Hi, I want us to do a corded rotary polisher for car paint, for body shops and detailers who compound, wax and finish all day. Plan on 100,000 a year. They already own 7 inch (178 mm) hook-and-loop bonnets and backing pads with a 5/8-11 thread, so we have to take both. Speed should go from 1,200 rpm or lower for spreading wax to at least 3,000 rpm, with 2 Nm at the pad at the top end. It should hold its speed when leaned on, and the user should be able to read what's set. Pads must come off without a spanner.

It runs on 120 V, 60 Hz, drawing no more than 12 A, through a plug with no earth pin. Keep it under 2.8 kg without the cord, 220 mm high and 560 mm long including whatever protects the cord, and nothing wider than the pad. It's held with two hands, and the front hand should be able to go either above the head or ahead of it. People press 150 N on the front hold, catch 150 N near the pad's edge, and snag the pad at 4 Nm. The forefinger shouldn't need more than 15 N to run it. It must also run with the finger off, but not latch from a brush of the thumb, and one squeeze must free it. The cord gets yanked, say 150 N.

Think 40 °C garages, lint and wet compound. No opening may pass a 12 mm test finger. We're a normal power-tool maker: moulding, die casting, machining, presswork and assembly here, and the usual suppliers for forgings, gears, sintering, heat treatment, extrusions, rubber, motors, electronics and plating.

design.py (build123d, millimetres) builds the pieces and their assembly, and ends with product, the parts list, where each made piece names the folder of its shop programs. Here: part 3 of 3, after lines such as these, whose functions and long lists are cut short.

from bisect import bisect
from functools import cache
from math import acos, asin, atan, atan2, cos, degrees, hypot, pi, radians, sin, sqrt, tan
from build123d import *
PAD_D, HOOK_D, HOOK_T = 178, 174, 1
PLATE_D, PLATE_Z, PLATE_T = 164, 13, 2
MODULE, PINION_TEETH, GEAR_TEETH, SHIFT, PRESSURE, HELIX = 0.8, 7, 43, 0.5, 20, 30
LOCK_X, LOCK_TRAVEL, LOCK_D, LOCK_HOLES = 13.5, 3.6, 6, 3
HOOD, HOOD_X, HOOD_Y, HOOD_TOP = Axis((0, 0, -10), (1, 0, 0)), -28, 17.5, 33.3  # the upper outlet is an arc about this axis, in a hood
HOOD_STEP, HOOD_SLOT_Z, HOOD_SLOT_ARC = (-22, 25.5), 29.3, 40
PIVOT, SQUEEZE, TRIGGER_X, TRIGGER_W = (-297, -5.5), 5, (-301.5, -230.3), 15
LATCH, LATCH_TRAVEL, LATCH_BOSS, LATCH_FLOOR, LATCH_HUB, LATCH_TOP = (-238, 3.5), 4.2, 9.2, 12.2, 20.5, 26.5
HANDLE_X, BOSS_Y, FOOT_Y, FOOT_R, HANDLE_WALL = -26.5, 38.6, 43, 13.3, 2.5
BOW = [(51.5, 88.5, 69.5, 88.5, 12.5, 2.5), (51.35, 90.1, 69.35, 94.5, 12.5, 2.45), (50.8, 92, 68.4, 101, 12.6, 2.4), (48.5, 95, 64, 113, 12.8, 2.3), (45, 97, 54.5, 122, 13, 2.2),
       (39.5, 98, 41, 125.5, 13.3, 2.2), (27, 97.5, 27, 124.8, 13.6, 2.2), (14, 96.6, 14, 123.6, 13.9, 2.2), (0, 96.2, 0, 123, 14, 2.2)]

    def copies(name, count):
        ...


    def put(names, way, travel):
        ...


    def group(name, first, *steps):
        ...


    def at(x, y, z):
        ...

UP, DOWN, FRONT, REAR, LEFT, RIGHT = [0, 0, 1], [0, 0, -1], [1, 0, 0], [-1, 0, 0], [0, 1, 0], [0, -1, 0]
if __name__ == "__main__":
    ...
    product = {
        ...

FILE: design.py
        "order": [
            group("spindle unit", "Bearing cover-1", put(["Main outer ring-1", "Main inner ring-1"], UP, 25), put("Cover circlip", UP, 15), put("Spindle", DOWN, 50),
                  put("Shield", UP, 35), put("Mesh shim", UP, 35), {"put": ["Key-1"], "path": [[0, 4, 0], [0, 0, 30]]}, put("Gear", UP, 35), put("Gear washer", UP, 20), put("Spindle circlip", UP, 20)),
            group("rotor", "Rotor shaft-1", put("Fan", FRONT, 45), put("Armature", REAR, 120), put("Magnet ring", REAR, 20),
                  put(["Rear inner ring-1", "Rear outer ring-1"], REAR, 15), put("Bearing sleeve", REAR, 15)),
            group("lock", "Lock pin-1", put("Lock button", UP, 10)),
            # A cranked anvil, through the cover's opening, backs the front inner ring while the rotor is pressed in; angled pliers set the circlip from there
            group("head", "Gear case-1", put("Needle bearing", DOWN, 30), put(["Front outer ring-1", "Front inner ring-1"], REAR, 20), put("Case circlip", REAR, 10),
                  put("Lock spring", UP, 25), put(["@lock"], UP, 35), {"put": ["Lock clip-1"], "path": [[0, -8, 0], [0, 0, -25]]}, put(["@rotor"], REAR, 35),
                  {"put": ["Rotor circlip-1"], "path": [[17, 0, 0], [0, 0, -30]]}),
            # The board's leads are soldered on the bench, and it is varnished; their far ends are plugged or screwed on in the open left shell
            group("controller", "Board-1", put("Triac", DOWN, 10), put("Display", UP, 10), put("Keypad", UP, 15)),
            group("panel", "Key panel-1", put("Lens", UP, 15), put(["@controller"], DOWN, 20), put(copies("Board screw", 3), DOWN, 60),
                  put("Heat sink", LEFT, 30), put("Triac screw", RIGHT, 20)),  # with thermal paste
            group("handle", "Front handle-1", put("Rear handle", REAR, 20), put(copies("Handle screw", 5), REAR, 30)),
            group("pad", "Pad insert-1", put("Pad plate", DOWN, 30), put("Pad cushion", DOWN, 10), put("Hook face", DOWN, 10)),
            {"put": ["Motor housing-1"]}, put("Stator", FRONT, 100), put(copies("Stator screw", 2), FRONT, 110), put("Baffle", FRONT, 35),
            put(["@head"], FRONT, 140), put(copies("Case screw", 4), FRONT, 80), put(["@spindle unit"], DOWN, 30), put(copies("Cover screw", 4), DOWN, 50),
            *[group(f"brush {k}", f"Brush-{k}", put([f"Brush holder-{k}", f"Brush spring-{k}"], side, 20)) for k, side in ((1, LEFT), (2, RIGHT))],
            put(["@brush 1"], LEFT, 25), put(["@brush 2"], RIGHT, 25),
            put("Speed sensor", UP, 25), put(copies("Holder screw", 5), REAR, 45),
            group("grip", "Left shell-1", put("Lock-on pin", RIGHT, 35), put("Lock-on spring", LEFT, 15), put("Lock-on button", LEFT, 15)), put(["@grip"], LEFT, 70),
            put("Trigger", RIGHT, 25), put(["Switch-1", "Switch plunger-1"], RIGHT, 25), put(["@panel"], RIGHT, 60), put("Cord guard", RIGHT, 20), put("Cord clamp", RIGHT, 15),
            put(copies("Clamp screw", 2), RIGHT, 25), put("Right shell", RIGHT, 45), put(copies("Shell screw", 5), RIGHT, 50), put("Plug", REAR, 20),
            put("Bridge", UP, 60), put(["@handle"], UP, 70),
            *[put([f"{name}-{k}"], side, 50) for k, side in ((1, LEFT), (2, RIGHT)) for name in ("Handle washer", "Handle bolt")],  # 4 Nm
            put(["@pad"], DOWN, 25),
        ],

        "spec": {"size": [None, PAD_D, None], "grams": 2400, "volts": 120, "watts": 1200, "mates": [["Spindle-1", "5/8-11"]],
                 "work": [{"drive": "trigger", "by": "finger", "out": "plunger", "travel": 3.5, "newtons": 14},
                          {"drive": "motor", "by": "motor", "out": "spindle", "travel": 360 * PINION_TEETH / GEAR_TEETH, "newtons": 2000, "rated": 380}],
                 "loads": [{"on": "Front handle-1", "newtons": 150, "way": DOWN, "at": at(HANDLE_X + 3, 0, BOW[-1][3])}, {"joint": "spindle", "newton_metres": 4},
                           {"on": "Pad plate-1", "newtons": 150, "way": UP, "at": [PLATE_D / 2 - 12, 0, PLATE_Z]}],
                 "flows": [{"of": "air", "bar": 0.01, "in": at(-195, -22, 2), "out": at(HOOD_X - 2, 0, HOOD_SLOT_Z), "bore": 3}]},
        "show": [{"move": {"lock": LOCK_TRAVEL}, "seconds": 0.4}, {"move": {"lock": 0}, "seconds": 0.4}, {"move": {"trigger": SQUEEZE}, "seconds": 0.5},
                 {"move": {"lock-on": LATCH_TRAVEL}, "seconds": 0.4}, {"move": {"motor": 3 * 360 * GEAR_TEETH / PINION_TEETH}, "seconds": 3.5, "steady": True},
                 {"move": {"lock-on": 0}, "seconds": 0.4}, {"move": {"trigger": 0}, "seconds": 0.4}],
    }
